Subject: Tenor horn for wind bands

We supply town and village wind bands, and we need a B-flat tenor horn in the oval form with three rotary valves. Our players march, sit through long rehearsals and play outdoors, and their old horns are worn out. We expect to sell 600 a year as a middle-priced instrument.

It plays with other instruments at A = 440 Hz, so its second partial is 116.5 Hz. In hot weather we must be able to tune it at least 25 cents below that. The valves lower the pitch by two, one and three semitones. Alone or combined, none may be more than a third of a semitone out, measured from the open note. To carry outdoors the bell must be at least 220 mm across.

The horn has to go into our case, which is 850 mm long, 350 mm wide and 280 mm deep inside. Younger players carry it for an hour, so it may weigh 3 kg at most.

The left arm or a strap carries it, and the right hand plays. At the middle of the finger pad we want no more than 18 mm of travel and 6 N. A strap gets tugged: either strap point must take 60 N. The mouthpiece gets pushed with 40 N, and an excited player hits a valve with 40 N.

Please supply a mouthpiece, but many players keep their own. These have the small tenor shank: 11 mm at the tip, taper 1:20 on diameter, 25 mm inserted. Our music lyres have a stem for a 5 mm square hole.

Breath water and sweaty hands are normal. Water that gathers after the valves must come out during a rest, without taking anything apart. Our repairer must be able to open and clean the valves with hand tools.

---

**How much tube, and how to fold it**

The second partial at 116.5 Hz has a wavelength of 346 / 116.5 = 2.97 m. The mouthpiece cup and the flare make a horn act longer than it is, so I aim for about 2.73 m of tube.

The case rules out the simplest fold. Three upright runs with two return bends of 50 mm radius, inside 850 mm, give about 2 × 780 + 730 + 2 × 157 = 2.6 m. That is too short, and the valves still need room. A full oval turn holds more tube and leaves a space in its middle for the valves.

The path adds up as follows: 0.42 m from mouthpiece to top valve, 0.27 m through the valves and exit tube, 0.27 m in the main slide, 0.32 m in the inner branch, and 1.45 m through bow, bell stem and flare. The mouthpiece sits to the right of the bell and the valves to the left, so the leadpipe wraps behind the bell stem. The bell leans 30 degrees. Over everything the horn is about 756 mm high, 308 mm wide and 246 mm deep.

I estimate the open horn 15 cents sharp with the main slide home. Drawn 12 mm, the slide adds 24 mm to an acoustic length of 2.97 m, which is 14 cents. Its legs reach 46 mm in, and 5 mm should stay in as a guide, though nothing stops them there. That gives 41 mm of pull, 82 mm of path and about 47 cents.

**Three loops that must also add up**

Loops cut exactly for two, one and three semitones lengthen the path by 12.2, 5.9 and 18.9%. Together that is 37.1%, but six semitones need 41.4%, so all three valves together would play 54 cents sharp. I therefore cut each loop long: 380, 185 and 597 mm. I estimate drops of 2.2, 1.1 and 3.2 semitones, and 5.8 for all three. The error is shared out, at the price of single valves that are a little flat and can't be shortened.

**The valves**

The bore is 13 mm through the valves. A rotor with two full 13 mm passages and a 3 mm web needs 29 mm of diameter. Inertia goes with the fourth power, so it would have twice that of a 24 mm rotor. I take 24 mm and accept that the passage narrows to 10.5 mm between web and casing wall.

Only an oil film seals the rotor, so the gap has to be small: 0.015 to 0.024 mm a side, with an H5 casing and an h5 rotor. Two journals carry it, with 0.010 to 0.023 mm of play on diameter. With true bores they keep the rotor off the wall. At the worst corner of the bands, with the bearing bores also out by their allowance, it could touch, so each rotor is lapped into its own casing.

Rotors, bearings and casings are turned from free-cutting brass. Casing bores are finished only after the tube knuckles are brazed in, because brazing moves them. The valves stand 41 mm apart with their caps toward the player, which leaves 8.5 mm between caps for fingers. The knuckles between valves then have only 2.5 mm of lap in their ferrules. That is five wall thicknesses, and I accept it.

**From finger to rotor**

A cord wound on the spindle is quiet and cheap, but it frays and has to be retied. I choose a push rod with a ball joint at each end, since the lever and rotor axes cross. The crank is 8 mm long and swings 45 degrees either side of square, so it stays far from dead centre. Its stroke is 2 × 5.66 = 11.3 mm. On a 28 mm lever arm this is a swing of 23.3 degrees, and the pad's middle, 38.5 mm out, moves 15.7 mm.

The spring is 1.3 mm stainless wire, with 4.8 turns of 9 mm mean diameter. Its rate is 193,000 × 1.3⁴ / (64 × 9 × 4.84) = 198 N·mm per radian. Wound up 30 degrees at rest, it asks 2.7 N at the pad, rising to 4.8 N.

Fingers sit closer together than valves. Each lever therefore has a long hinge tube, and the pads stand 25.5 mm apart while the arms keep the valve pitch. All three turn on one 5 mm stainless rod in a bridge.

A 40 N blow puts 40 × 38.5 / 27.4 = 56 N into the push rod. At the stop this is 56 × 5.66 / 9.5 = 33 N on a neoprene bumper.

**Tapered tubes, plain tubes and the flare**

The bow, branch, bell stem and leadpipe all taper and curve. One way is to draw a tapered tube, fill it and bend it. We have presses but no taper-drawing bench, so I make each from two pressed halves of 0.5 mm sheet with brazed seams, the leadpipe in two such lengths. That costs a second seam, and it needs half shells that open without undercut. Bow and stem lie in one plane, which suits this.

The flare is spun, and its rim is rolled over a 3 mm wire. The curved 14 and 16 mm tubes are annealed drawn brass bent on a mandrel. The second valve's crook has a radius of only 11.9 mm on 14 mm tube, too tight to bend, so it is two pressed halves.

The body is yellow brass. The leadpipe is phosphor bronze, which has no zinc for breath water to leach out. Ferrules and outer slide tubes are nickel silver, a harder partner for the brass inner legs. The brass body is lacquered; sliding faces stay bare.

**Carrying, draining and the lyre**

Two wire loops take the strap, one on the bell stem and one on the bottom bow, each on a round plate that spreads the pull over the thin wall. Even if one foot of the 3.5 mm wire took the whole 60 N sideways, 10 mm up, it would see 600 N·mm / 4.2 mm³ = 143 MPa.

The receiver hangs on a 5 mm stay. If the stay took the whole 40 N push alone at about 27 mm, it would see 1080 / 12.3 = 88 MPa. Nickel silver softened by brazing still yields at about 170 MPa.

A water key sits under the main slide's lower leg, where water from the valves collects. The lyre socket is square tube with a 5 mm hole and a clamping screw.

**Bought parts and order of assembly**

Nuts, pins, ball joints and all screws but the lyre's are bought.

1. Braze knuckles into casings, then bore and hone them. Solder in and ream the fixed bearings.
2. Join the valves, and add loop tubes, outer slide tubes, stays and lever posts.
3. Braze the half shells and flare. Solder bow, branch and bell into their ferrules, and add guard and strap loops.
4. Solder the valve group, leadpipe and receiver to the body. Make up the slides, then buff and lacquer.
5. Fit rotors, back bearings, caps, stop plates and arms, then the lever action as one unit. Grease the slides.

**Check against the brief**

- Concert pitch: reached by calculation with the slide drawn 12 mm. To be tested.
- 25 cents below pitch: about 47 − 15 = 32 cents by calculation, but 346 m/s is for air at 25 °C. Each degree more raises the pitch by about 3 cents, so with the air in the horn above about 27 °C this is missed. The main slide's legs and outer tubes must be longer; by how much depends on the hottest day you play in, which I still have to ask. To be tested.
- Fingerings within a third of a semitone: the worst I estimate is 22 cents, as a mean over the partials. Single partials lie up to about 30 cents off, and the player has to correct them with the lips. To be tested.
- Bell of 220 mm: met, 246 mm.
- Case: met, 756 × 308 × 246 mm.
- 3 kg: I estimate 2.6 kg. To be weighed.
- Finger travel of 18 mm: met, 15.7 mm at the pad's middle.
- 6 N: the spring takes 4.8 N. Friction is to be tested.
- 60 N on the strap, 40 N on the mouthpiece: wire and stay hold by the sums above; the thin walls under their plates are to be tested.
- 40 N on a valve: 33 N at the bumper. To be tested.
- Shank: met, a 1:20 seat that takes 25 mm. The mouthpiece I supply has the same shank.
- Lyre: met, 5 mm square hole.
- Water after the valves: the key drains the exit tube and the main slide. What gathers further on, in the bottoms of the inner branch and the bow, has to be tipped out by turning the horn. To be tested. The valve loops have no key and drain by pulling their slides and turning the horn over, since the first and third slides pull upward.
- Valve cleaning: met. The action comes off with two bridge screws and three ball screws, and one screw frees each stop arm. Then the caps unscrew, and the back bearings and rotors tap out.
- Breath water and sweaty hands: the leadpipe has no zinc to lose, and lacquer covers the brass outside. How long the lacquer and the bare brass inside last isn't shown; a wear and sweat test has to tell.
- Middle price: not costed. Parts, hours and press tools, spread over 600 horns a year, have to be added up before release.

design.py (build123d, millimetres) builds the pieces and their assembly, and ends with product, the parts list, where each made piece names the folder of its shop programs. Its other words: bodies: what moves as one, the first standing still; joins: how the copies of a body hold; joints: a tree, each at 0 in the pose drawn; holds_by: the pair that keeps a setting, or hand, or load; loose: taken away before the rest moves; stops: copies that meet at the end of a range; loops: pins that close a linkage; springs: their two ends; order: each copy with the way it comes from, and how far; show: about six seconds of the product at work; stands: false if it is held, hung or bolted down; comes_out: pulls right out; yearly: how many are made in a year; spec: the ratings, loads, sizes and flows of such a product; tolerances: datums, sizes and fits that matter, by piece. Part 1 of 2:

FILE: design.py
"""Oval B-flat tenor horn with three rotary valves. The bows lie in y = 0, the valve axes in x = 0."""
from functools import cache
from itertools import accumulate, pairwise
from math import acos, asin, cos, degrees, dist, radians, sin, tan

from build123d import *

WALL, TUBE_D, MAIN_D = 0.5, 14, 16
GAP, BUTT = 0.1, 0.2  # solder gap a side; how far a trimmed end stops short inside its ferrule
REAMED, PRESS = 0.03, 0.03  # a reamer's oversize for a running fit; the interference of a press fit
SLIDE_PLAY, LEAD_IN = 0.04, (1.5, 0.2)  # ground off a slide's inner legs; length and depth of their lead-in
UP, FRONT = (Align.CENTER, Align.CENTER, Align.MIN), (0, -1, 0)


def polar(r, angle):
    return Vector(r * cos(radians(angle)), r * sin(radians(angle)))


# Valves; heights run from the plane of the ports toward the stop arm
VALVE_Y, MIDDLE_Z = 28, 207
VALVE_PITCH = 41
VALVE_Z = [MIDDLE_Z + VALVE_PITCH, MIDDLE_Z, MIDDLE_Z - VALVE_PITCH]
CASING_D, CASING_H, CASING_BORE, BEARING_H, SEAT_D = 30, 16, 24, 13, 26
PORT_ANGLE, PORT_FLOOR, PORT_SEAT_D = 40, 12.4, 14.1
KNUCKLE_LEAD, KNUCKLE_R, KNUCKLE_LAP = 1, 14, 2.5
KNUCKLE_CORNER = polar(PORT_FLOOR + KNUCKLE_LEAD + KNUCKLE_R * tan(radians(PORT_ANGLE / 2)), PORT_ANGLE)
LEG, REACH = KNUCKLE_CORNER.Y, VALVE_PITCH / 2  # a knuckle between two valves ends LEG aside of the axis and REACH from it
PORT_REACH, PORT_LAP = 25, 6  # the other knuckles run on straight inside their ferrules
ROTOR_PLAY, JOURNAL_PLAY, END_PLAY, SPIGOT_PLAY = 0.03, 0.01, 0.08, 0.02  # the journals keep the rotor off the wall
RUN_OUT = 0.01  # of each bearing's bore to the casing's
ROTOR_H, WEB, THRUST_D = 12.7, 3, 9
SPINDLE_D, JOURNAL_D, JOURNAL_H = 6, 5, 18.5
DRIVE, DRIVE_L, DRIVE_PLAY = (5, 4.5), 3.7, 0.05  # oblong, so that the stop arm can't go on a quarter turn out
MARK = 0.25  # depth of the lines under the cap by which the bumpers are trimmed
FLANGE_D, FLANGE_T, BOSS_D, BOSS_L = 32, 2.5, 9, 5
BACK_T, BACK_L, BACK_BOSS_D, BACK_FIT = 3.3, 5.8, 7, 0.025  # a light fit, which taps in and out by hand
CAP_D, CAP_SKIRT, CAP_T, CAP_PITCH, CASING_THREAD_L = 32.5, 5.5, 1.8, 0.75, 6.5
CAP_FACE_D, CAP_STEP = 28, 0.5
DOME_D, DOME_H, DOME_ROOM_D, DOME_ROOM_L = 11, 4.5, 8, 3
PLATE_H, ARM_H, ARM_T, CRANK, THROW = CASING_H + FLANGE_T, 24, 4, 8, 90
STOP_R, STOP_PIN_D, STOP_PLATE_T = 9.5, 3, 3
BUMPER_D, BUMPER_L, POCKET_D = 4, 4, 3.4
BUMPER_ANGLE = THROW / 2 + 2 * degrees(asin((STOP_PIN_D + BUMPER_D) / 4 / STOP_R))
BUMPERS = [polar(STOP_R, 90 + side * BUMPER_ANGLE) for side in (-1, 1)]
PLATE_SCREWS, PLATE_HOLE_L = [polar(STOP_R, 270 + side * 45) for side in (-1, 1)], 4.3  # blind, so that no air gets by

# Lever action
BALL_D, BALL_W, BALL_REACH, ROD_D, ROD_IN = 6.5, 5, 14, 2.5, 4
CRANK_OFF = CRANK * sin(radians(THROW / 2))
LINK_Y, LEVER_L = VALVE_Y + ARM_H + ARM_T + BALL_W / 2, 28
SWING = 2 * degrees(asin(CRANK_OFF / LEVER_L))
LEVER_BALL = polar(LEVER_L, SWING / 2 - 90)
PIVOT_X, PIVOT_Y, PIVOT_D, HINGE_D, HINGE_PLAY = 57.5, LINK_Y - LEVER_BALL.Y, 5, 7, 0.2
HINGE_L, TOP_HINGE_L = VALVE_PITCH - HINGE_PLAY, VALVE_PITCH - HINGE_PLAY + 4
LEVER_T, LEVER_W, LEVER_HUB_D, LEVER_HOOK, LEVER_HOOK_D = 3, 5, 12, Vector(-9, -9), 1.6
LEVER_PRELOAD, LEVER_SPRING, LEVER_SPRING_Z = 30, dict(wire=1.3, r=4.5, turns=4, hook=7), 2.1
OPEN_COILS = 3.3  # the lowest spring is wound open, so that it fills its tube and its hook can't drop out
ROD_L, PADDLE_R, BRIDGE_SCREW_HOLE = PIVOT_X - 2 * (BALL_REACH - ROD_IN), (HINGE_D + GAP) / 2, 3.4
LEVER_Z = [z + CRANK_OFF + BALL_W / 2 for z in VALVE_Z]
PADDLE_Z, PADDLE_L, PADDLE_D = [MIDDLE_Z + k * 25.5 for k in (1, 0, -1)], 38.5, 17.5
PADDLE_T, PADDLE_NECK, PADDLE_CURL = 3, 8, 120
BRIDGE_W, BRIDGE_T, BRIDGE_R, BRIDGE_DROP = 9, 3, 3, 9
BRIDGE_L, BRIDGE_Y = 2 * HINGE_L + TOP_HINGE_L + 4 * HINGE_PLAY, PIVOT_Y - BRIDGE_DROP - BRIDGE_T
BRIDGE_Z = MIDDLE_Z + (TOP_HINGE_L - HINGE_L) / 2
EAR = 11  # the posts stand so far aside of the rod, where a screwdriver reaches the bridge screws
POST_X, POST_Z, POST_D, POST_FOOT_D = PIVOT_X - EAR, (VALVE_Z[0] - LEG, VALVE_Z[2] - LEG), 8, 12
POST_PLATE = dict(r=(TUBE_D + GAP) / 2, t=1, wide=20, tip=12, wrap=60)  # spreads a post's load along its tube
POST_COPE, POST_COPE_H, POST_HOLE_L = POST_PLATE["r"] + POST_PLATE["t"], 3.5, 7
POST_L = BRIDGE_Y - VALVE_Y - POST_COPE
ROD_END_D, ROD_END_L, ROD_SLOT = 3, 6.5, (0.8, 1.2)  # M3; the slot's width and depth
LEVER_ROD_L = BRIDGE_L + BRIDGE_T

# Slides: frame at the mouths of the outer tubes, z the way they pull
# The loops lower the pitch by 2.2, 1.1 and 3.2 semitones: cut long, they keep the fingerings 1+3 and 1+2+3 from going sharp.
# The open horn stands 15 cents sharp, and is in tune with the main slide drawn 12.
THIRD_Y, MAIN_Y, FERRULE_L = 10, 33, 10
MAIN_FERRULE_L, MAIN_NECK, TUBE_LAP = 18, 18.5, 7
FIRST, FIRST_R, FIRST_L = Plane((70, VALVE_Y, 340), (1, 0, 0), (0, 0, 1)), 18, 55
SECOND = Plane((63.5, VALVE_Y, MIDDLE_Z), (0, 0, 1), (1, 0, 0))
SECOND_L = SECOND.origin.X - PORT_REACH + PORT_LAP
THIRD, THIRD_R, THIRD_L = Plane((53.5, THIRD_Y, 267), (1, 0, 0), (0, 0, 1)), 17.5, 80
MAIN, MAIN_R, MAIN_L = Plane((81.5, MAIN_Y, 72.5), (0, 0, 1), (1, 0, 0)), 32, 55
SHORT_IN, SECOND_IN, LONG_IN, MAIN_IN = 42, 38, 71, 46  # how far the inner legs reach in
RING_R, RING_WIRE, COLLAR_L = 10, 2.2, 4


def foot(slide, across, length):
    """Where a fixed tube ends inside an outer slide tube."""
    return tuple(slide.from_local_coords((across, 0, TUBE_LAP - length)))


# Bent tubes: start, corners (x, y, z, bend radius), end. A knuckle is bent long, balled out round and sawn to length
KNUCKLE, PORT_KNUCKLE = ([tuple(polar(PORT_FLOOR, PORT_ANGLE)), (*KNUCKLE_CORNER, KNUCKLE_R), (x, LEG, 0)] for x in (REACH, PORT_REACH))
EXIT_TUBE = [(-LEG, VALVE_Y, VALVE_Z[2] - PORT_REACH), (-LEG, VALVE_Y, 116, 40), (-35.5, MAIN_Y, MAIN.origin.Z - MAIN_R, 37),
             (MAIN.origin.X - MAIN_L, MAIN_Y, MAIN.origin.Z - MAIN_R)]
FIRST_UPPER = [(PORT_REACH, VALVE_Y, VALVE_Z[0] + LEG), (FIRST.origin.X - FIRST_R, VALVE_Y, VALVE_Z[0] + LEG, 18), foot(FIRST, -FIRST_R, FIRST_L)]
FIRST_LOWER = [(PORT_REACH, VALVE_Y, VALVE_Z[0] - LEG), (FIRST.origin.X + FIRST_R, VALVE_Y, VALVE_Z[0] - LEG, 30), foot(FIRST, FIRST_R, FIRST_L)]
# The third valve's tubes are each joined from two, since a bender needs a straight between bends
LOOP_X, LOOP_JOINT_Z, LOOP_BOTTOM, LOOP_BEND, LOOP_SLANT = 102.5, 150.5, 118, 31, 15
THIRD_UPPER = [(PORT_REACH, VALVE_Y, VALVE_Z[2] + LEG), (LOOP_X, VALVE_Y, VALVE_Z[2] + LEG, 25), (LOOP_X, VALVE_Y, LOOP_JOINT_Z)]
THIRD_CORNER, ELBOW_WAY = Vector(THIRD.origin.X + THIRD_R, VALVE_Y, VALVE_Z[2] - LEG), Vector(0, -1, 1)  # it rises as it comes forward
ELBOW_JOINT = Plane(THIRD_CORNER, z_dir=ELBOW_WAY).offset(KNUCKLE_R + KNUCKLE_LAP)
THIRD_LOWER = [(PORT_REACH, VALVE_Y, THIRD_CORNER.Z), (*THIRD_CORNER, KNUCKLE_R), tuple(ELBOW_JOINT.origin)]
THIRD_ELBOW = [THIRD_LOWER[-1], (*(THIRD_CORNER + ELBOW_WAY * (VALVE_Y - THIRD_Y)), KNUCKLE_R), foot(THIRD, THIRD_R, THIRD_L)]


def third_loop():
    """A U in the upright plane from the third upper tube to its slide; the rising leg leans by LOOP_SLANT."""
    start, end = Vector(LOOP_X, VALVE_Y, LOOP_BOTTOM), foot(THIRD, -THIRD_R, THIRD_L)
    chord = Vector(*end[:2], LOOP_BOTTOM) - start
    width = LOOP_BEND * (1 + tan(radians(45 - LOOP_SLANT / 2)))
    knee = LOOP_BOTTOM + (chord.length - width) / tan(radians(LOOP_SLANT))
    return [THIRD_UPPER[-1], (*start, LOOP_BEND), (*(start + chord.normalized() * width), LOOP_BEND), (*end[:2], knee, 50), end]


THIRD_LOOP = third_loop()


def crook(r, neck):
    return [(-r, 0, 0), (-r, 0, neck + r, r), (r, 0, neck + r, r), (r, 0, 0)]


FIRST_CROOK, THIRD_CROOK, MAIN_CROOK = crook(FIRST_R, FERRULE_L / 2), crook(THIRD_R, FERRULE_L / 2), crook(MAIN_R, MAIN_NECK)

# Tapered tubes: rows (x, y, z, outside diameter), the heading at each end, the straight spigot there, and the way that the first half faces.
LIP_X, LIP_Y, LIP_Z = 159.5, -90, 465.5
RECEIVER_Y, RECEIVER_L, RECEIVER_SOCKET = -45, 40, 8
LEAD_D, LEAD_JOINT_D, LEAD_SLANT = 11.2, 13.4, radians(23)  # the leadpipe opens from the shank's bore to the valves'
LEAD = Plane((LIP_X, 0, LIP_Z), (-cos(LEAD_SLANT), 0, -sin(LEAD_SLANT)), (sin(LEAD_SLANT), 0, -cos(LEAD_SLANT)))  # it wraps round the bell in this plane
LEAD_ROWS = ((0, RECEIVER_Y + RECEIVER_L, LEAD_D), (5.7, 19, 11.5), (21, 35, 11.8), (42, 41.4, 12), (70, 42, 12.4), (157, 42.5, LEAD_JOINT_D))
LEADPIPE = (tuple((*LEAD.from_local_coords((x, y)), d) for x, y, d in LEAD_ROWS), ((0, 1, 0), tuple(LEAD.x_dir)), (RECEIVER_SOCKET, PORT_LAP), tuple(LEAD.z_dir))
LEAD_JOINT, INLET = Plane(LEADPIPE[0][-1][:3], z_dir=LEAD.x_dir), Plane((-LEG, VALVE_Y, VALVE_Z[0] + PORT_REACH))
LOWER_LEADPIPE = (((*LEAD_JOINT.offset(2 * PORT_LAP).origin, LEAD_JOINT_D), (-15, 41.5, 382, 13.5), (-22.5, 38.5, 356, 13.6), (-22, 35.5, 336, 13.7),
                   (-15.5, 31, 314, 13.8), (-12.5, 28.5, 296, 13.9), (*INLET.offset(PORT_LAP).origin, TUBE_D)),
                  (tuple(LEAD.x_dir), (0, 0, -1)), (PORT_LAP, PORT_LAP), FRONT)
BRANCH_JOINT, BRANCH_D, BRANCH_FERRULE_L, BRANCH_LAP = Plane((116, 0, 230.5), z_dir=(0.04, 0, 1)), 18.6, 26, 4
BELL_JOINT, BELL_D, BELL_FERRULE_L = Plane((150.5, 0, 177), z_dir=(0.1, 0, 1)), 47, 33
BELL_AXIS, FLARE_D = Plane((32.5, 0, 607), (0, 1, 0), (-sin(radians(30)), 0, cos(radians(30)))), 106
BRANCH = (((MAIN.origin.X - MAIN_L, MAIN_Y, MAIN.origin.Z + MAIN_R, MAIN_D - GAP), (4.5, 31, 99, 16), (-4, 24, 78, 16.1), (10.5, 17, 57.5, 16.3),
           (40.5, 12, 50.5, 16.6), (73, 8, 60, 17), (94, 5, 82.5, 17.4), (104.5, 3, 110.5, 17.7), (111, 1, 153.5, 18), (*BRANCH_JOINT.origin, BRANCH_D)),
          ((-1, 0, 0), tuple(BRANCH_JOINT.z_dir)), (TUBE_LAP, BRANCH_LAP), FRONT)
BOW = (((*BRANCH_JOINT.offset(BRANCH_FERRULE_L).origin, BRANCH_D), (116.5, 0, 307, 18.7), (107, 0, 352.5, 19), (75, 0, 389, 19.8), (37.5, 0, 399, 21.1),
        (1.5, 0, 385, 22.4), (-28, 0, 348.5, 23.8), (-46, 0, 293, 25.9), (-54, 0, 218, 28.1), (-52, 0, 150.5, 29.8), (-42, 0, 84.5, 31.1), (-13.5, 0, 42, 32),
        (35.5, 0, 22, 33.6), (87, 0, 32.5, 36.7), (123, 0, 71, 39.9), (143, 0, 130.5, 43.4), (*BELL_JOINT.origin, BELL_D)),
       (tuple(BRANCH_JOINT.z_dir), tuple(BELL_JOINT.z_dir)), (BRANCH_FERRULE_L - BRANCH_LAP, BELL_FERRULE_L / 2), FRONT)
STEM = (((*BELL_JOINT.offset(BELL_FERRULE_L).origin, BELL_D), (157, 0, 270.5, 52.2), (151.5, 0, 339, 56.6), (136.7, 0, 407, 62.8), (110.5, 0, 472.5, 72.8),
         (77, 0, 531.5, 86), (*BELL_AXIS.origin, FLARE_D)),
        (tuple(BELL_JOINT.z_dir), tuple(BELL_AXIS.z_dir)), (BELL_FERRULE_L / 2, 0), FRONT)
# The flare: inside radius and height. It is spun by itself, so a seam joins it to the stem
FLARE = [(FLARE_D / 2 - WALL, 0), (56.5, 26), (64, 52), (74.5, 72), (87.5, 86.5), (102.5, 96), (120.5, 102)]
RIM_WIRE, RIM_CURL = 3, 270
LINE = 1.2  # from a ferrule's end to its turned line
FERRULES = {  # the tube it takes, length, where its lines lie; wall, and a thinner tube at its lower end
    "bell": (BELL_D, BELL_FERRULE_L, 8, 0.8), "branch": (BRANCH_D, BRANCH_FERRULE_L, LINE), "valve": (TUBE_D, 2 * KNUCKLE_LAP, LINE),
    "port": (TUBE_D, 2 * PORT_LAP, LINE), "exit": (MAIN_D + 2 * WALL, 2 * PORT_LAP, LINE, WALL, TUBE_D), "slide": (TUBE_D, FERRULE_L, LINE),
    "main": (MAIN_D, MAIN_FERRULE_L, LINE), "collar": (MAIN_D + 2 * WALL, COLLAR_L, LINE), "leadpipe": (LEAD_JOINT_D, 2 * PORT_LAP, LINE)}
OUTER_TUBES = {  # the tube that it takes, length, depth of its solder socket
    "first": (TUBE_D, FIRST_L, TUBE_LAP), "second": (TUBE_D, SECOND_L, PORT_LAP), "third": (TUBE_D, THIRD_L, TUBE_LAP), "main": (MAIN_D, MAIN_L, TUBE_LAP)}
INNER_TUBES = {  # diameter, length
    "short": (TUBE_D, SHORT_IN + FERRULE_L / 2), "second": (TUBE_D, SECOND_IN + FERRULE_L / 2), "long": (TUBE_D, LONG_IN + FERRULE_L / 2),
    "main": (MAIN_D, MAIN_IN + MAIN_FERRULE_L / 2)}

# Fittings: mm along the tapered tube, and degrees round it from its outer side toward the player
GUARD_ORIGIN, GUARD_SPAN, GUARD_W, GUARD_TIP_W, GUARD_POINT = (42, 0, 5), (444, 824), 18, 3, 31
RIB_SPAN, RIB_H, RIB_T = (617, 679), 4, 4
BELL_PLATE, BOW_PLATE, PLATE_D, STAY_FLANGE, FLANGE_SIZE = (STEM, 176, 90), (BOW, 649, 95), 35.5, (STEM, 239, 64), (46, 17)
PATCH_REACH = PLATE_D / 2 + 7
EYE_WIRE, EYE_SPAN, EYE_H, EYE_R = 3.5, 31.5, 10, 8
EYE = [(-EYE_SPAN / 2, 0, 0), *[(x, 0, EYE_H, EYE_R) for x in (-EYE_SPAN / 2, EYE_SPAN / 2)], (EYE_SPAN / 2, 0, 0)]
STAY_WIRE, STAY_SEAT, STAY_FOOT_D, STAY_NECK_D, STAY_BELLY_D, COPE, PLAIN_STAY = 5, 0.5, 6, 3, 4.8, 1, 4
STAY_PLATE, TUBE_PLATE = (dict(r=r + GAP, t=WALL, wide=7, tip=1.5, wrap=70) for r in (TUBE_D / 2 + WALL, TUBE_D / 2))
SHORT_STAY_Z, LOOP_STAY_X, SPACER_X = 314.5, 54.5, 35
BRACE_AT, BRACE_T, BRACE_Y = (73, 126), 6, (5.5, 15)  # along bow and bell stem, where they come closest
LYRE_W, LYRE_WALL, LYRE_L, LYRE_KNOB_D, LYRE_SCREW_L, LYRE_KNOB_X, LYRE_POST_L = 11, 3, 14, 8, 9, 11, 14
LYRE_COPE = (TUBE_D + GAP) / 2 + WALL
LYRE_FOOT = Plane((FIRST.origin.X + FIRST_R, VALVE_Y, 332), polar(1, 8), polar(1, 98)).offset(LYRE_COPE)
LYRE = Plane(LYRE_FOOT.offset(LYRE_POST_L + LYRE_W / 2).origin, LYRE_FOOT.x_dir, (0, 0, 1))  # so far back that a lyre's stem passes the leadpipe

# Mouthpiece and receiver: small tenor shank, taper 1:20
TAPER, SHANK_TIP_D, SHANK_IN, THROAT_D, BACKBORE_L = 1 / 20, 11, 25, 6.5, 47
RIM_D, RIM_R, CUP_D, CUP_L, CUP_R = 36.5, 2.8, 24.5, 19, 30
MOUTHPIECE_L, RECEIVER_D, RECEIVER_END_D = RECEIVER_Y - LIP_Y + SHANK_IN, 15, 13

# Water key under the main slide's lower leg; frame at its pivot, y away from the tube, x toward its tail
KEY_X, KEY_H, KEY_T, KEY_PIN_D, KEY_NOSE = MAIN.origin.X + 6.5, 7, 3, 3, 15
KEY_LIFT, SADDLE_T, SADDLE_W, SADDLE_L, SADDLE_Z = 14, 1.5, 10, 8, 3.3
SADDLE_LUG, SADDLE_DROP, SADDLE_R, SADDLE_COPE = 2, 2, 3, MAIN_D / 2 + 1.5 * GAP + WALL
KEY_HUB_D, KEY_HUB_L = 4.4, SADDLE_W - HINGE_PLAY  # it fills the saddle, and keeps the pad over the nipple
KEY_HOOK, KEY_HOOK_D, KEY_PRELOAD, KEY_SPRING = Vector(-7, -0.5), 1.3, 35, dict(wire=1, r=3, turns=3, hook=3)
KEY_AXIS, KEY_SPRING_Z = KEY_H + MAIN_D / 2 + GAP + WALL, KEY_T / 2 + 1.6
KEY = Plane((KEY_X, MAIN_Y, MAIN.origin.Z - MAIN_R - KEY_AXIS), (-1, 0, 0), FRONT)
NIPPLE_D, NIPPLE_H, NIPPLE_BORE, NIPPLE_SEAT_D, NIPPLE_IN, DRAIN_D, PAD_D = 6, 3, 2.5, 3.4, WALL, 4, 7
PAD_T, CUP_T, KEY_CUP_D, KEY_CUP_H = 2, 0.8, 9, 2


# ---- Shapes that several pieces share
def route(corners):
    """Centre line of a bent tube or wire: straights, and an arc at each corner. Its start is the origin."""
    points = [Vector(c[:3]) - Vector(corners[0]) for c in corners]
    edges, last = [], points[0]
    for a, b, c, corner in zip(points, points[1:], points[2:], corners[1:]):
        into, out = (b - a).normalized(), (c - b).normalized()
        cut = corner[3] * tan(radians(into.get_angle(out) / 2))
        if (b - into * cut - last).length > 1e-4:
            edges.append(Edge.make_line(last, b - into * cut))
        last = b + out * cut
        edges.append(Edge.make_tangent_arc(b - into * cut, into, last))
    return [*edges, Edge.make_line(last, points[-1])]


def bent(corners, d, wall=0):
    path = route(corners)
    with BuildPart() as tube:
        with BuildSketch(Plane((0, 0, 0), z_dir=path[0] % 0)):
            Circle(d / 2)
            if wall:
                Circle(d / 2 - wall, mode=Mode.SUBTRACT)
        sweep(path=Wire(path))
    return tube.part


@cache
def spine(body):
    """A tapered tube's centre line, and its diameter over its length."""
    rows, headings = body[:2]
    lengths = [0, *accumulate(dist(a[:3], b[:3]) for a, b in pairwise(rows))]
    return (Edge.make_spline([r[:3] for r in rows], [Vector(h) for h in headings], parameters=lengths, scale=False),
            Edge.make_spline([(s, r[3]) for s, r in zip(lengths, rows)]))


def station(body, s):
    """The cross plane s along a tapered tube (x to its outer side, y away from the player) and its radius there."""
    line, girth = spine(body)
    t = s / line.length
    return Plane(line @ t, (line % t).cross(Vector(body[3])), line % t), (girth @ t).Y / 2


def seat(body, s, angle):
    """The plane that touches a tapered tube from outside, x along the tube."""
    plane, r = station(body, s)
    point = plane.from_local_coords(polar(r + GAP, -angle))
    return Plane(point, plane.z_dir, point - plane.origin)


def sector(r0, r1, angle, half):
    with BuildLine() as rim:
        arcs = [CenterArc((0, 0), r, -angle - half, 2 * half) for r in (r0, r1)]
        for end in (0, 1):
            Line(arcs[0] @ end, arcs[1] @ end)
    return Face(rim.wire())

def skin(body, frame, span, section, step=14):
    """A loft of section(radius, s) along a tapered tube, in the coordinates of frame."""
    count = max(round((span[1] - span[0]) / step), 4)
    with BuildPart() as lofted:
        for s in (span[0] + (span[1] - span[0]) * k / count for k in range(count + 1)):
            plane, r = station(body, s)
            add(frame.location.inverse() * plane.location * section(r, s))
        loft()
    return lofted.part


def half_frame(body, side):
    """Origin at the tube's first row, z the way that the first half (side 1) or the other (side -1) faces."""
    facing = Vector(body[3])
    return Plane(body[0][0][:3], facing.cross(Vector(0, 0, 1)) * -1, facing * side)


def half_shell(body, side, section=lambda r, side: sector(r - WALL, r, 90 * side, 90), beyond=-BUTT):
    frame, length = half_frame(body, side), spine(body)[0].length
    with BuildPart() as shell:
        add(skin(body, frame, (0, length), lambda r, s: section(r, side), length / 60))
        for s, way, spigot in zip((0, length), (-1, 1), body[2]):
            plane, r = station(body, s)
            if spigot + beyond > 0:
                end = frame.location.inverse() * plane.location
                extrude(end * section(r, side), spigot + beyond, Plane(end).z_dir * way)
    return shell.part


def patch(place, outline):
    """Sheet that lies on a tapered tube, trimmed to an outline."""
    body, s, angle = place
    with BuildPart() as plate:
        add(skin(body, seat(*place), (s - PATCH_REACH, s + PATCH_REACH), lambda r, s: sector(r + GAP, r + GAP + WALL, angle, 75)))
        extrude(outline, 30, both=True, mode=Mode.INTERSECT)
    return plate.part


def turned(*points):
    with BuildPart() as piece:
        with BuildSketch(Plane.XZ):
            Polygon(*points, align=None)
        revolve()
    return piece.part


def sleeve(d, bore, length):
    with BuildPart() as tube:
        Cylinder(d / 2, length, align=UP)
        Hole(bore / 2)
    return tube.part


def ferrule(tube_d, length, lines, wall=WALL, other=None):
    """A solder sleeve with two turned lines; other: the tube at its lower end, if that is thinner."""
    r = tube_d / 2 + GAP + wall
    with BuildPart() as ring:
        Cylinder(r, length, align=UP)
        Hole((other or tube_d) / 2 + GAP)
        with Locations((0, 0, length / 2)):
            Cylinder(tube_d / 2 + GAP, length, align=UP, mode=Mode.SUBTRACT)
        with BuildSketch(Plane.XZ), Locations((r, lines), (r, length - lines)):
            Rectangle(0.3, 0.5)
        revolve(mode=Mode.SUBTRACT)
    return ring.part


def outer_tube(d, length, socket):
    """A slide's outer tube: reamed through, with a solder socket and a turned line at its fixed end."""
    with BuildPart() as tube:
        add(sleeve(d + 2 * WALL, d + REAMED, length))
        Cylinder((d + GAP) / 2, socket, align=UP, mode=Mode.SUBTRACT)
        with BuildSketch(Plane.XZ), Locations((d / 2 + WALL, LINE)):
            Rectangle(0.2, 0.5)
        revolve(mode=Mode.SUBTRACT)
    return tube.part


def inner_tube(d, length):
    r, bore = (d - SLIDE_PLAY) / 2, d / 2 - WALL
    return turned((bore, 0), (r - LEAD_IN[1], 0), (r, LEAD_IN[0]), (r, length), (bore, length))


def leaf_width(share, wide, tip):
    return wide - (wide - tip) * share ** 2


def leaf(r, t, wide, tip, wrap):
    """A plate that wraps so many degrees each way round a tube along x, and narrows to its tips. It faces +z."""
    with BuildPart() as plate:
        for k in range(-5, 6):
            with BuildSketch(Plane.XZ.rotated((wrap * k / 5, 0, 0))), Locations((0, r + t / 2)):
                Rectangle(leaf_width(k / 5, wide, tip), t)
        loft()
    return plate.part


def mark(angle, start, end, z):
    """An engraved line along a radius."""
    return Rot(0, 0, angle) * Pos((start + end) / 2, 0, z) * Box(end - start, MARK * 2 ** 0.5, MARK * 2 ** 0.5, (45, 0, 0), mode=Mode.PRIVATE)


def hoop(r, wire):
    with BuildPart() as ring:
        Torus(r, wire / 2)
    return ring.part


def spindle(length):
    """A stay as turned, with a foot at each end. The long ones have a bead."""
    h, foot_r, neck, belly = length / 2, STAY_FOOT_D / 2, STAY_NECK_D / 2, STAY_BELLY_D / 2
    with BuildPart() as blank:
        with BuildSketch(Plane.XZ):
            with BuildLine():
                end = Polyline((0, 0), (0, h + COPE), (foot_r, h + COPE), (foot_r, h - 0.6), (neck + 0.6, h - 0.6))
                cove = JernArc(end @ 1, (-1, 0), 0.6, 90)
                if h > 8:
                    Polyline(cove @ 1, (belly, 3.4), (belly, 2.2))
                    RadiusArc((belly, 2.2), (belly, 1), -0.7)
                    TangentArc((belly + 0.3, 0), (belly, 1), tangent=(0, 1))
                    Line((belly + 0.3, 0), (0, 0))
                else:
                    Polyline(cove @ 1, (neck, 0), (0, 0))
            make_face()
            mirror(about=Plane.XZ)
        revolve()
    return blank.part


def stay(length, r0, r1, crossed=False):
    """Its feet are coped to tubes of radius r0 and r1 that run along x; crossed: the second runs along y. The shortest are plain."""
    with BuildPart() as coped:
        add(spindle(length) if length > PLAIN_STAY else Pos(0, 0, -length / 2 - COPE) * rod(STAY_FOOT_D, length + 2 * COPE))
        for z, r, turn in ((-length / 2 - r0, r0, (0, 90, 0)), (length / 2 + r1, r1, (90, 0, 0) if crossed else (0, 90, 0))):
            with Locations((0, 0, z)):
                Cylinder(r, 2 * STAY_FOOT_D, rotation=turn, mode=Mode.SUBTRACT)
    return coped.part


def spring_path(hook_at, corner, wire, r, turns, hook, gap=0.1):
    """A torsion spring, from the tip of its hook, up the coil, to the tip of the leg that bears on corner."""
    start = degrees(acos(r / hook_at.length)) + hook_at.get_signed_angle(Vector(1, 0), Vector(0, 0, -1))
    end = corner.get_signed_angle(Vector(1, 0), Vector(0, 0, -1)) - degrees(acos((r + wire / 2) / corner.length))
    wound, pitch = turns + (end - start) % 360 / 360, wire + gap
    coil = Edge.make_helix(pitch, pitch * wound, r).rotate(Axis.Z, start)
    corners = [tuple(hook_at - Vector(0, 0, hook + wire)), (*hook_at, 1.5 * wire), tuple(coil @ 0)]
    return [*(Pos(corners[0]) * e for e in route(corners)), coil, Edge.make_line(coil @ 1, coil @ 1 + polar(corner.length + 1, end + 90))]


def torsion_spring(path, wire):
    with BuildPart() as spring:
        with BuildSketch(Plane(path[0] @ 0, z_dir=path[0] % 0)):
            Circle(wire / 2)
        sweep(path=Wire(path))
    return spring.part


# ---- Body
FLARE_LINE, RIM_CURL_R = Spline(FLARE), RIM_WIRE / 2 + WALL + 0.02


def under_flare(t, depth):
    return FLARE_LINE @ t + (FLARE_LINE % t).rotate(Axis.Z, -90) * depth


RIM, RIM_LIP = under_flare(1, RIM_CURL_R), FLARE_LINE % 1 * (RIM_CURL_R - WALL / 2) * radians(RIM_CURL)  # the wire's centre; the edge before it is rolled


def flare(curled):
    with BuildPart() as bell:
        with BuildSketch(Plane.XZ):
            with BuildLine():
                inside = Spline(FLARE)
                outside = Spline((FLARE_D / 2, 0), *[under_flare(k / 12, WALL) for k in range(1, 13)])
                Line(inside @ 0, outside @ 0)
                if curled:
                    lips = [JernArc(wall @ 1, inside % 1, r, -RIM_CURL) for wall, r in ((inside, RIM_CURL_R), (outside, RIM_CURL_R - WALL))]
                else:
                    lips = [Line(wall @ 1, wall @ 1 + RIM_LIP) for wall in (inside, outside)]
                Line(lips[0] @ 1, lips[1] @ 1)
            make_face()
        revolve()
    return bell.part


def make_bell_flare(): return flare(curled=True)
def make_rim_wire(): return hoop(RIM.X, RIM_WIRE)
def make_stem_front(): return half_shell(STEM, 1)
def make_stem_back(): return half_shell(STEM, -1)
def make_bow_front(): return half_shell(BOW, 1)
def make_bow_back(): return half_shell(BOW, -1)
def make_branch_front(): return half_shell(BRANCH, 1)
def make_branch_back(): return half_shell(BRANCH, -1)
def make_bell_ferrule(): return ferrule(*FERRULES["bell"])
def make_branch_ferrule(): return ferrule(*FERRULES["branch"])
def make_strap_loop(): return bent(EYE, EYE_WIRE)


GUARD_CHORD = seat(BOW, GUARD_SPAN[1], 0).origin - seat(BOW, GUARD_SPAN[0], 0).origin
GUARD = Plane(GUARD_ORIGIN, GUARD_CHORD, Vector(0, 1, 0).cross(GUARD_CHORD))  # both tips lie level in it


def guard_skin(inner, outer, half_angle, beyond):
    return skin(BOW, GUARD, (GUARD_SPAN[0] - beyond, GUARD_SPAN[1] + beyond), lambda r, s: sector(r + GAP + inner, r + GAP + outer, 0, half_angle))


def make_guard():
    """A strip on the outer side of the bottom bow; it narrows to a blunt point at each end."""
    tip, half = GUARD.to_local_coords(seat(BOW, GUARD_SPAN[0], 0).origin).Z, GUARD_W / 2
    with BuildPart() as guard:
        add(guard_skin(0, WALL, 45, 3))
        with BuildSketch(Plane.YZ):
            with BuildLine():
                side = Polyline((0, half), (half, half), (half, tip + GUARD_POINT))
                point = TangentArc(side @ 1, (GUARD_TIP_W / 2, tip), tangent=(0, -1))
                Line(point @ 1, (0, tip))
                mirror(about=Plane.YZ)
            make_face()
        extrude(amount=GUARD_CHORD.length, both=True, mode=Mode.INTERSECT)
    return guard.part


def make_guard_rib():
    def crest(height, inset):
        ends = RIB_SPAN[0] + inset, RIB_SPAN[1] - inset
        points = [seat(BOW, ends[0] + (ends[1] - ends[0]) * k / 4, 0).offset(WALL + height).origin - GUARD.origin for k in range(5)]
        return Spline([(p.X, p.Z) for p in points])
    with BuildPart() as rib:
        with BuildSketch():
            with BuildLine():
                root, top = crest(0.03, 0), crest(RIB_H, 4)
                for end in (0, 1):
                    Line(root @ end, top @ end)
            make_face()
        extrude(amount=RIB_T)
    return rib.part


def wrapped_disc(place):
    """A round plate's outline once it is wrapped on the tube."""
    r = station(*place[:2])[1] + GAP + WALL
    with BuildSketch() as disc:
        with BuildLine():
            Spline([(p.X, r * sin(p.Y / r)) for p in (polar(PLATE_D / 2, a) for a in range(0, 360, 20))], periodic=True)
        make_face()
    return disc.sketch


def make_bell_plate(): return patch(BELL_PLATE, wrapped_disc(BELL_PLATE))
def make_bow_plate(): return patch(BOW_PLATE, wrapped_disc(BOW_PLATE))


def make_stay_flange():
    length, width = FLANGE_SIZE
    with BuildSketch() as outline:
        with BuildLine():
            for side in (-1, 1):
                ThreePointArc((0, length / 2), (side * width / 2, 0), (0, -length / 2))
        make_face()
        fillet(outline.vertices(), 1.5)
    return patch(STAY_FLANGE, outline.sketch)


def receiver_stay_corners():
    base = seat(*STAY_FLANGE).offset(WALL + 0.03)
    knee = base.origin + base.z_dir * 8
    axis = Vector(LIP_X, knee.Y, LIP_Z)
    return [tuple(base.origin), (*knee, 7), tuple(axis + (knee - axis).normalized() * (RECEIVER_D / 2 - STAY_SEAT))]


RECEIVER_STAY, RECEIVER_END = receiver_stay_corners(), Vector(LIP_X, RECEIVER_Y + RECEIVER_L, LIP_Z)
STAY_END = Vector(RECEIVER_STAY[-1]) - RECEIVER_END
RECEIVER, RECEIVER_SEAT = Plane(RECEIVER_END, (STAY_END.X, 0, STAY_END.Z), FRONT), (RECEIVER_D / 2 - STAY_SEAT, 0, -STAY_END.Y)


def make_receiver_stay(): return bent(RECEIVER_STAY, STAY_WIRE)


(BRACE_BOW, BRACE_BOW_R), (BRACE_STEM, BRACE_STEM_R) = station(BOW, BRACE_AT[0]), station(STEM, BRACE_AT[1])
BRACE_SPAN = BRACE_STEM.origin - BRACE_BOW.origin
BRACE = Plane(BRACE_BOW.origin, BRACE_SPAN, BRACE_SPAN.cross(Vector(0, 1, 0)))


def make_bell_brace():
    """A wedge in the groove behind the top bow and the bell stem, soldered to both."""
    with BuildPart() as brace:
        with BuildSketch():
            Polygon((BRACE_BOW_R / 4, BRACE_Y[0]), (BRACE_SPAN.length, BRACE_Y[0]), (BRACE_SPAN.length, BRACE_Y[1]), (BRACE_BOW_R, BRACE_Y[1]),
                (BRACE_BOW_R / 4, BRACE_BOW_R + 1), align=None)
            Circle(BRACE_BOW_R + GAP, mode=Mode.SUBTRACT)
            with Locations((BRACE_SPAN.length, 0)):
                Circle(BRACE_STEM_R + GAP, mode=Mode.SUBTRACT)
        extrude(amount=BRACE_T)
    return brace.part


# ---- Mouthpiece and leadpipe
def make_mouthpiece():
    """Small tenor shank, taper 1:20; drawn from its tip up."""
    top, rim, cup, shank = MOUTHPIECE_L, RIM_D / 2, CUP_D / 2, (SHANK_TIP_D + TAPER * 34) / 2
    with BuildPart() as piece:
        with BuildSketch(Plane.XZ) as section:
            with BuildLine():
                Polyline((THROAT_D / 2, top - CUP_L), (THROAT_D / 2, BACKBORE_L), (SHANK_TIP_D / 2 - WALL, 0), (SHANK_TIP_D / 2, 0), (shank, 34),
                    (8.5, 38), (8.5, top - 29))
                RadiusArc((8.5, top - 29), (rim - 2.5, top - 9), -35)
                Polyline((rim - 2.5, top - 9), (rim, top - 6.5), (rim, top), (cup, top), (cup, top - 5))
                RadiusArc((cup, top - 5), (THROAT_D / 2, top - CUP_L), CUP_R)
            make_face()
            fillet(section.vertices().group_by(Axis.Y)[-1], RIM_R)
        revolve()
    return piece.part


def receiver_body():
    """From the leadpipe's end up: socket, venturi, and the 1:20 seat of the tenor shank."""
    top, r, tip, venturi, socket = RECEIVER_L, RECEIVER_D / 2, SHANK_TIP_D / 2, LEAD_D / 2 - WALL, (LEAD_D + GAP) / 2
    return turned((socket, 0), (RECEIVER_END_D / 2, 0), (r, top / 2), (r, top - 4), (r + 1, top - 3), (r + 1, top - 0.6), (r + 0.4, top),
                  (tip + TAPER * SHANK_IN / 2, top), (tip - TAPER, top - SHANK_IN - 2), (venturi, top - SHANK_IN - 3), (venturi, RECEIVER_SOCKET),
                  (socket, RECEIVER_SOCKET))


def make_receiver():
    with BuildPart() as receiver:
        add(receiver_body())
        with Locations(Plane(RECEIVER_SEAT, z_dir=(1, 0, 0))):
            Cylinder((STAY_WIRE + GAP) / 2, 2 * STAY_SEAT, align=UP, mode=Mode.SUBTRACT)  # a flat seat for its stay
    return receiver.part


def make_leadpipe_bottom(): return half_shell(LEADPIPE, 1)
def make_leadpipe_top(): return half_shell(LEADPIPE, -1)
def make_lower_leadpipe_front(): return half_shell(LOWER_LEADPIPE, 1)
def make_lower_leadpipe_back(): return half_shell(LOWER_LEADPIPE, -1)
def make_leadpipe_ferrule(): return ferrule(*FERRULES["leadpipe"])


# ---- Valve tubing and slides
def make_knuckle(): return bent(KNUCKLE, TUBE_D, WALL)
def make_port_knuckle(): return bent(PORT_KNUCKLE, TUBE_D, WALL)
def make_exit_tube(): return bent(EXIT_TUBE, TUBE_D, WALL)
def make_first_upper_tube(): return bent(FIRST_UPPER, TUBE_D, WALL)
def make_first_lower_tube(): return bent(FIRST_LOWER, TUBE_D, WALL)
def make_third_upper_tube(): return bent(THIRD_UPPER, TUBE_D, WALL)
def make_third_lower_tube(): return bent(THIRD_LOWER, TUBE_D, WALL)
def make_third_loop(): return bent(THIRD_LOOP, TUBE_D, WALL)
def make_third_elbow(): return bent(THIRD_ELBOW, TUBE_D, WALL)
def make_first_crook(): return bent(FIRST_CROOK, TUBE_D, WALL)
def make_third_crook(): return bent(THIRD_CROOK, TUBE_D, WALL)
def make_valve_ferrule(): return ferrule(*FERRULES["valve"])
def make_port_ferrule(): return ferrule(*FERRULES["port"])
def make_exit_ferrule(): return ferrule(*FERRULES["exit"])
def make_slide_ferrule(): return ferrule(*FERRULES["slide"])
def make_main_ferrule(): return ferrule(*FERRULES["main"])
def make_main_collar(): return ferrule(*FERRULES["collar"])
def make_first_outer_tube(): return outer_tube(*OUTER_TUBES["first"])
def make_second_outer_tube(): return outer_tube(*OUTER_TUBES["second"])
def make_third_outer_tube(): return outer_tube(*OUTER_TUBES["third"])
def make_main_outer_tube(): return outer_tube(*OUTER_TUBES["main"])
def make_short_inner_tube(): return inner_tube(*INNER_TUBES["short"])
def make_second_inner_tube(): return inner_tube(*INNER_TUBES["second"])
def make_long_inner_tube(): return inner_tube(*INNER_TUBES["long"])
def make_main_inner_tube(): return inner_tube(*INNER_TUBES["main"])
def make_pull_ring(): return hoop(RING_R, RING_WIRE)


def make_second_crook_half():
    # too tight to bend from tube, so two like pressed halves
    with BuildPart() as half:
        with BuildSketch(Plane.XZ), Locations((LEG, 0)):
            add(sector(TUBE_D / 2 - WALL, TUBE_D / 2, -90, 90))
        revolve(revolution_arc=180)
        extrude(half.faces().filter_by(Plane.XZ), FERRULE_L / 2 - BUTT, (0, -1, 0))
    return half.part


DRAIN = Vector(0, 0, KEY_X + KEY_NOSE - MAIN.origin.X - MAIN_FERRULE_L / 2)


def make_main_crook():
    with BuildPart() as tube:
        add(bent(MAIN_CROOK, MAIN_D, WALL))
        with Locations(Plane(DRAIN, z_dir=(-1, 0, 0))):
            Cylinder(DRAIN_D / 2, MAIN_D, align=UP, mode=Mode.SUBTRACT)
    return tube.part


def stay_foot(body, s, point, along):
    """On the axis of a straight tube: z points to a tapered one, x along the straight one."""
    plane, point, along = station(body, s)[0], Vector(point), Vector(along)
    axis = point + along * (plane.origin - point).dot(along)
    axis -= along * (axis - plane.origin).dot(plane.z_dir) * along.dot(plane.z_dir) / 2
    way = (plane.origin - axis).normalized()
    return Plane(axis, way.cross(along).cross(way), way)


ON_PLATE = STAY_PLATE["r"] + WALL
STAYS = {  # length, radii of the two copes
    "long": (25.4, ON_PLATE, 16), "short": (2 * (FIRST_R - ON_PLATE), ON_PLATE, ON_PLATE), "bow": (21.7, ON_PLATE, 10), "third": (29.1, 8, 10),
    "main": (9.6, 9, 22), "branch": (5.9, 9, 9), "second": (2 * LEG - TUBE_D - 2 * WALL - GAP, 8, 8), "loop": (2 * LEG - TUBE_D - WALL - 2 * GAP, 8, 8),
    "spacer": (2.6, 8.5, 8.5), "cross": (VALVE_Y - THIRD_Y - TUBE_D - WALL - GAP, 8, 8, True)}


def make_long_stay(): return stay(*STAYS["long"])

def make_short_stay(): return stay(*STAYS["short"])
def make_bow_stay(): return stay(*STAYS["bow"])
def make_third_stay(): return stay(*STAYS["third"])
def make_loop_stay(): return stay(*STAYS["loop"])
def make_main_stay(): return stay(*STAYS["main"])
def make_branch_stay(): return stay(*STAYS["branch"])
def make_second_stay(): return stay(*STAYS["second"])
def make_spacer(): return stay(*STAYS["spacer"])
def make_cross_stay(): return stay(*STAYS["cross"])
def make_stay_plate(): return leaf(**STAY_PLATE)
def make_tube_plate(): return leaf(**TUBE_PLATE)


# ---- Valves
def make_casing():
    with BuildPart() as casing:
        Cylinder(CASING_D / 2, 2 * CASING_H)  # M30 x 0.75 at the lower end, for the cap
        Hole(CASING_BORE / 2)
        with Locations((0, 0, -CASING_H)):
            Cylinder(SEAT_D / 2, CASING_H - BEARING_H, align=UP, mode=Mode.SUBTRACT)
        for angle in PORTS:
            with Locations(Plane(polar(CASING_D / 2, angle), z_dir=polar(1, angle))):
                CounterBoreHole(TUBE_D / 2 - WALL, PORT_SEAT_D / 2, CASING_D / 2 - PORT_FLOOR, 7)
        add(mark(0, CASING_BORE / 2, CASING_D, -CASING_H), mode=Mode.SUBTRACT)  # the back bearing's line is set to this notch
    return casing.part


PORTS = [side * (PORT_ANGLE + turn) for side in (1, -1) for turn in (0, 90)]


def make_rotor():
    body, thrust, spindle, journal = (CASING_BORE - ROTOR_PLAY) / 2, THRUST_D / 2, (SPINDLE_D - JOURNAL_PLAY) / 2, (JOURNAL_D - JOURNAL_PLAY) / 2
    shoulder, top = BEARING_H - END_PLAY, ARM_H + DRIVE_L
    with BuildPart() as rotor:
        add(turned((0, -JOURNAL_H), (journal, -JOURNAL_H), (journal, -shoulder), (thrust, -shoulder), (thrust, -ROTOR_H), (body, -ROTOR_H), (body, ROTOR_H),
                   (thrust, ROTOR_H), (thrust, shoulder), (spindle, shoulder), (spindle, top), (0, top)))
        bore = TUBE_D - 2 * WALL
        with BuildSketch(Plane.XZ), Locations([(side * (WEB / 2 + bore), 0) for side in (-1, 1)]):
            SlotOverall(2 * bore, bore)  # the two air passages
        extrude(amount=CASING_BORE, both=True, mode=Mode.SUBTRACT)
        with BuildSketch(Plane.XY.offset(ARM_H)):
            Circle(SPINDLE_D)
            Rectangle(DRIVE[0] - DRIVE_PLAY, DRIVE[1] - DRIVE_PLAY, -THROW / 2, mode=Mode.SUBTRACT)
        extrude(amount=DRIVE_L, mode=Mode.SUBTRACT)
        with Locations((0, 0, top)):
            Hole(1.5, 9)  # M3
        add(mark(90, -JOURNAL_D, JOURNAL_D, -JOURNAL_H), mode=Mode.SUBTRACT)  # a line along the web
    return rotor.part


def make_fixed_bearing():
    spigot, r = BEARING_H - CASING_H, (CASING_BORE - SPIGOT_PLAY) / 2
    with BuildPart() as plate:
        add(turned((SPINDLE_D / 2, spigot), (r, spigot), (r, 0), (FLANGE_D / 2, 0), (FLANGE_D / 2, FLANGE_T - 0.6), (FLANGE_D / 2 - 0.6, FLANGE_T),
                   (BOSS_D / 2, FLANGE_T), (BOSS_D / 2, FLANGE_T + BOSS_L), (SPINDLE_D / 2, FLANGE_T + BOSS_L)))
        with Locations(Plane.XY.offset(FLANGE_T)), Locations(PLATE_SCREWS):
            Hole(1, PLATE_HOLE_L)  # M2
    return plate.part


def back_bearing_body():
    r, top = (SEAT_D + BACK_FIT) / 2, BACK_L
    return turned((JOURNAL_D / 2, 0), (r - 0.3, 0), (r, 0.3), (r, BACK_T), (BACK_BOSS_D / 2, BACK_T), (BACK_BOSS_D / 2, top), (JOURNAL_D / 2, top))


BACK_MARKS = [(0, 1, 5, BACK_L), (THROW, 1, 5, BACK_L), (0, 10, 15, BACK_T)]  # the rotor's line meets these two, pressed and at rest; one for the casing


def make_back_bearing():
    with BuildPart() as bearing:
        add(back_bearing_body())
        add([mark(*line) for line in BACK_MARKS], mode=Mode.SUBTRACT)
    return bearing.part


def make_cap():
    """Its floor, z = 0, bears on the back bearing."""
    with BuildPart() as cap:
        with Locations((0, 0, -CAP_SKIRT)):
            Cylinder(CAP_D / 2, CAP_SKIRT + CAP_T - CAP_STEP, align=UP)
        fillet(cap.edges().sort_by(Axis.Z)[-1], 1)
        Cylinder(CAP_FACE_D / 2, CAP_T, align=UP)
        with Locations((0, 0, CAP_T)):
            Cylinder(DOME_D / 2, DOME_H, align=UP)
        fillet(cap.edges().sort_by(Axis.Z)[-1], 4)
        with Locations((0, 0, -CAP_SKIRT)):
            Cylinder(CASING_D / 2, CAP_SKIRT, align=UP, mode=Mode.SUBTRACT)  # M30 x 0.75
        Cylinder(DOME_ROOM_D / 2, DOME_ROOM_L, align=UP, mode=Mode.SUBTRACT)
    return cap.part


def make_stop_plate():
    with BuildPart() as plate:
        with BuildSketch():
            add(sector(BOSS_D / 2 + 0.3, CASING_D / 2 - 0.5, 90, 185 - BUMPER_ANGLE))
            with Locations(BUMPERS):
                Circle(POCKET_D / 2, mode=Mode.SUBTRACT)
            with Locations(PLATE_SCREWS):
                Circle(1.2, mode=Mode.SUBTRACT)
        extrude(amount=STOP_PLATE_T)
    return plate.part


def make_bumper(): return rod(BUMPER_D, BUMPER_L)


def make_stop_arm():
    with BuildPart() as arm:
        with BuildSketch():
            SlotCenterPoint(((CRANK - STOP_R) / 2, 0), (CRANK, 0), 6)
            Circle(5.5)
            Rectangle(*DRIVE, mode=Mode.SUBTRACT)
        extrude(amount=ARM_T)
        with Locations((CRANK, 0)):
            Hole(ROD_D / 2)  # M2.5
        with Locations((-STOP_R, 0)):
            Hole((STOP_PIN_D - PRESS) / 2)
    return arm.part


# ---- Lever action
def pillar(length, cope, screw=0):
    r, foot_r = POST_D / 2, POST_FOOT_D / 2
    with BuildPart() as post:
        add(turned((0, -POST_COPE_H), (foot_r, -POST_COPE_H), (foot_r, 1), (r, 3), (r, length), (0, length)))
        if screw:
            with Locations((0, 0, length)):
                Hole(1.5, screw)  # M3
        with Locations((0, 0, -cope)):
            Cylinder(cope, 2 * POST_FOOT_D, rotation=(0, 90, 0), mode=Mode.SUBTRACT)
    return post.part


def make_post(): return pillar(POST_L, POST_COPE, POST_HOLE_L)
def make_post_plate(): return leaf(**POST_PLATE)


def bridge_ears():
    with BuildSketch() as ears:
        with Locations([(z - BRIDGE_Z, -EAR) for z in POST_Z]):
            SlotCenterPoint((0, EAR / 2), (0, 0), BRIDGE_W)
            Circle(BRIDGE_SCREW_HOLE / 2, mode=Mode.SUBTRACT)
    return ears.sketch


def make_bridge():
    """A strip with both ends bent up into round lugs. The rod slips through the lug at -x, and its nut draws it against the other."""
    height = BRIDGE_T + BRIDGE_DROP
    with BuildPart() as bridge:
        with BuildSketch(Plane.XZ):
            for grow, mode in ((BRIDGE_T, Mode.ADD), (0, Mode.SUBTRACT)):
                with Locations((0, BRIDGE_T - grow)):
                    RectangleRounded(BRIDGE_L + 2 * grow, 4 * height, BRIDGE_R + grow, align=(Align.CENTER, Align.MIN), mode=mode)
        extrude(amount=BRIDGE_W / 2, both=True)
        with BuildSketch(Plane.YZ):
            Rectangle(BRIDGE_W, height, align=(Align.CENTER, Align.MIN))
            with Locations((0, height)):
                Circle(BRIDGE_W / 2)
                Circle((ROD_END_D + REAMED) / 2, mode=Mode.SUBTRACT)
        extrude(amount=BRIDGE_L, both=True, mode=Mode.INTERSECT)
        with Locations(Plane((0, 0, height), z_dir=(-1, 0, 0))):
            Cylinder((PIVOT_D + REAMED) / 2, BRIDGE_L, align=UP, mode=Mode.SUBTRACT)
        extrude(bridge_ears(), BRIDGE_T)
    return bridge.part


def rod(d, length):
    with BuildPart() as bar:
        Cylinder(d / 2, length, align=UP)
    return bar.part


def make_lever_rod():
    with BuildPart() as axle:
        Cylinder(PIVOT_D / 2, LEVER_ROD_L, align=UP)
        Cylinder(ROD_END_D / 2, LEVER_ROD_L + ROD_END_L, align=UP)  # M3
        Box(2 * PIVOT_D, ROD_SLOT[0], 2 * ROD_SLOT[1], mode=Mode.SUBTRACT)
    return axle.part


def make_push_rod(): return rod(ROD_D, ROD_L)  # M2.5 at both ends
def make_hinge_tube(): return sleeve(HINGE_D, PIVOT_D + REAMED, HINGE_L)
def make_top_hinge_tube(): return sleeve(HINGE_D, PIVOT_D + REAMED, TOP_HINGE_L)


def make_lever_arm():
    with BuildPart() as arm:
        with BuildSketch():
            with BuildLine():
                FilletPolyline((0, 0), (LEVER_HOOK.X, -4), (LEVER_HOOK.X, -17), LEVER_BALL, radius=5)
            trace(line_width=LEVER_W)
            Circle(LEVER_HUB_D / 2)
            with Locations(LEVER_BALL):
                Circle(3.5)
                Circle(ROD_D / 2, mode=Mode.SUBTRACT)  # M2.5
            Circle(HINGE_D / 2 + GAP / 2, mode=Mode.SUBTRACT)
            with Locations(LEVER_HOOK):
                Circle(LEVER_HOOK_D / 2, mode=Mode.SUBTRACT)
        extrude(amount=LEVER_T)
    return arm.part


def paddle_outline(start):
    """The teardrop, from where its neck starts."""
    w, r = PADDLE_NECK / 2, PADDLE_D / 2
    with BuildSketch() as drop:
        with BuildLine():
            neck = Polyline((start, 0), (start, w), (PADDLE_L - 24, w))
            flank = TangentArc(neck @ 1, Vector(PADDLE_L, 0) + polar(r, 115), tangent=(1, 0))
            RadiusArc(flank @ 1, (PADDLE_L + r, 0), r)
            mirror(about=Plane.XZ)
        make_face()
    return drop.sketch


def make_paddle():
    """Its neck curls round the hinge tube, which lies along y."""
    r = PADDLE_R
    with BuildPart() as paddle:
        with BuildSketch(Plane.XY.offset(r)):
            add(paddle_outline(0))
        extrude(amount=PADDLE_T)
        with BuildSketch(Plane.XZ):
            add(sector(r, r + PADDLE_T, -90 - PADDLE_CURL / 2, PADDLE_CURL / 2))
        extrude(amount=PADDLE_NECK / 2, both=True)
    return paddle.part


BRIDGE_EDGE = Vector(BRIDGE_W / 2, -BRIDGE_DROP)
LEVER_SPRING_PATH = spring_path(LEVER_HOOK, BRIDGE_EDGE, **LEVER_SPRING)
LEFT_SPRING_PATH = [edge.mirror(Plane.XY) for edge in spring_path(LEVER_HOOK, BRIDGE_EDGE, **LEVER_SPRING, gap=OPEN_COILS)]
KEY_SPRING_PATH = spring_path(KEY_HOOK, Vector(SADDLE_L / 2, SADDLE_T - KEY_H), **KEY_SPRING)


def make_lever_spring(): return torsion_spring(LEVER_SPRING_PATH, LEVER_SPRING["wire"])
def make_left_lever_spring(): return torsion_spring(LEFT_SPRING_PATH, LEVER_SPRING["wire"])


# ---- Water key and lyre holder
def make_nipple():
    bore, spigot, r, land = NIPPLE_BORE / 2, (DRAIN_D - GAP) / 2, NIPPLE_D / 2, NIPPLE_SEAT_D / 2
    return turned((bore, -NIPPLE_IN), (spigot, -NIPPLE_IN), (spigot, 0), (r, 0), (r, NIPPLE_H - (r - land)), (land, NIPPLE_H), (bore, NIPPLE_H))


PAD_Y = MAIN_D / 2 + NIPPLE_H - KEY_AXIS - 0.3  # the nipple sinks 0.3 into the pad


def make_water_key():
    """Its heel meets the saddle's floor when it is open."""
    nose, heel = PAD_Y + PAD_T + CUP_T, [Vector(x, SADDLE_T - KEY_H).rotate(Axis.Z, KEY_LIFT) for x in (1.5, 5.5)]
    with BuildPart() as key:
        with BuildSketch() as side:
            Polygon((-KEY_NOSE - 3, nose), (-KEY_NOSE + 5, nose), (-6, -3), *heel, (10, -1.5), (23, -0.6), (23, 1.9), (6, 3.8), (0, 4),
                (-KEY_NOSE - 3, nose + 2.5), align=None)
            fillet(side.vertices(), 1)
            Circle((KEY_HUB_D + GAP) / 2, mode=Mode.SUBTRACT)
            with Locations(KEY_HOOK):
                Circle(KEY_HOOK_D / 2, mode=Mode.SUBTRACT)
        extrude(amount=KEY_T)
    return key.part


def make_key_cup():
    return turned((0, 0), (KEY_CUP_D / 2, 0), (KEY_CUP_D / 2, KEY_CUP_H), (PAD_D / 2, KEY_CUP_H), (PAD_D / 2, CUP_T), (0, CUP_T))


def make_key_pad(): return rod(PAD_D, PAD_T)
def make_key_hub(): return sleeve(KEY_HUB_D, KEY_PIN_D + REAMED, KEY_HUB_L)
def make_key_spring(): return torsion_spring(KEY_SPRING_PATH, KEY_SPRING["wire"])
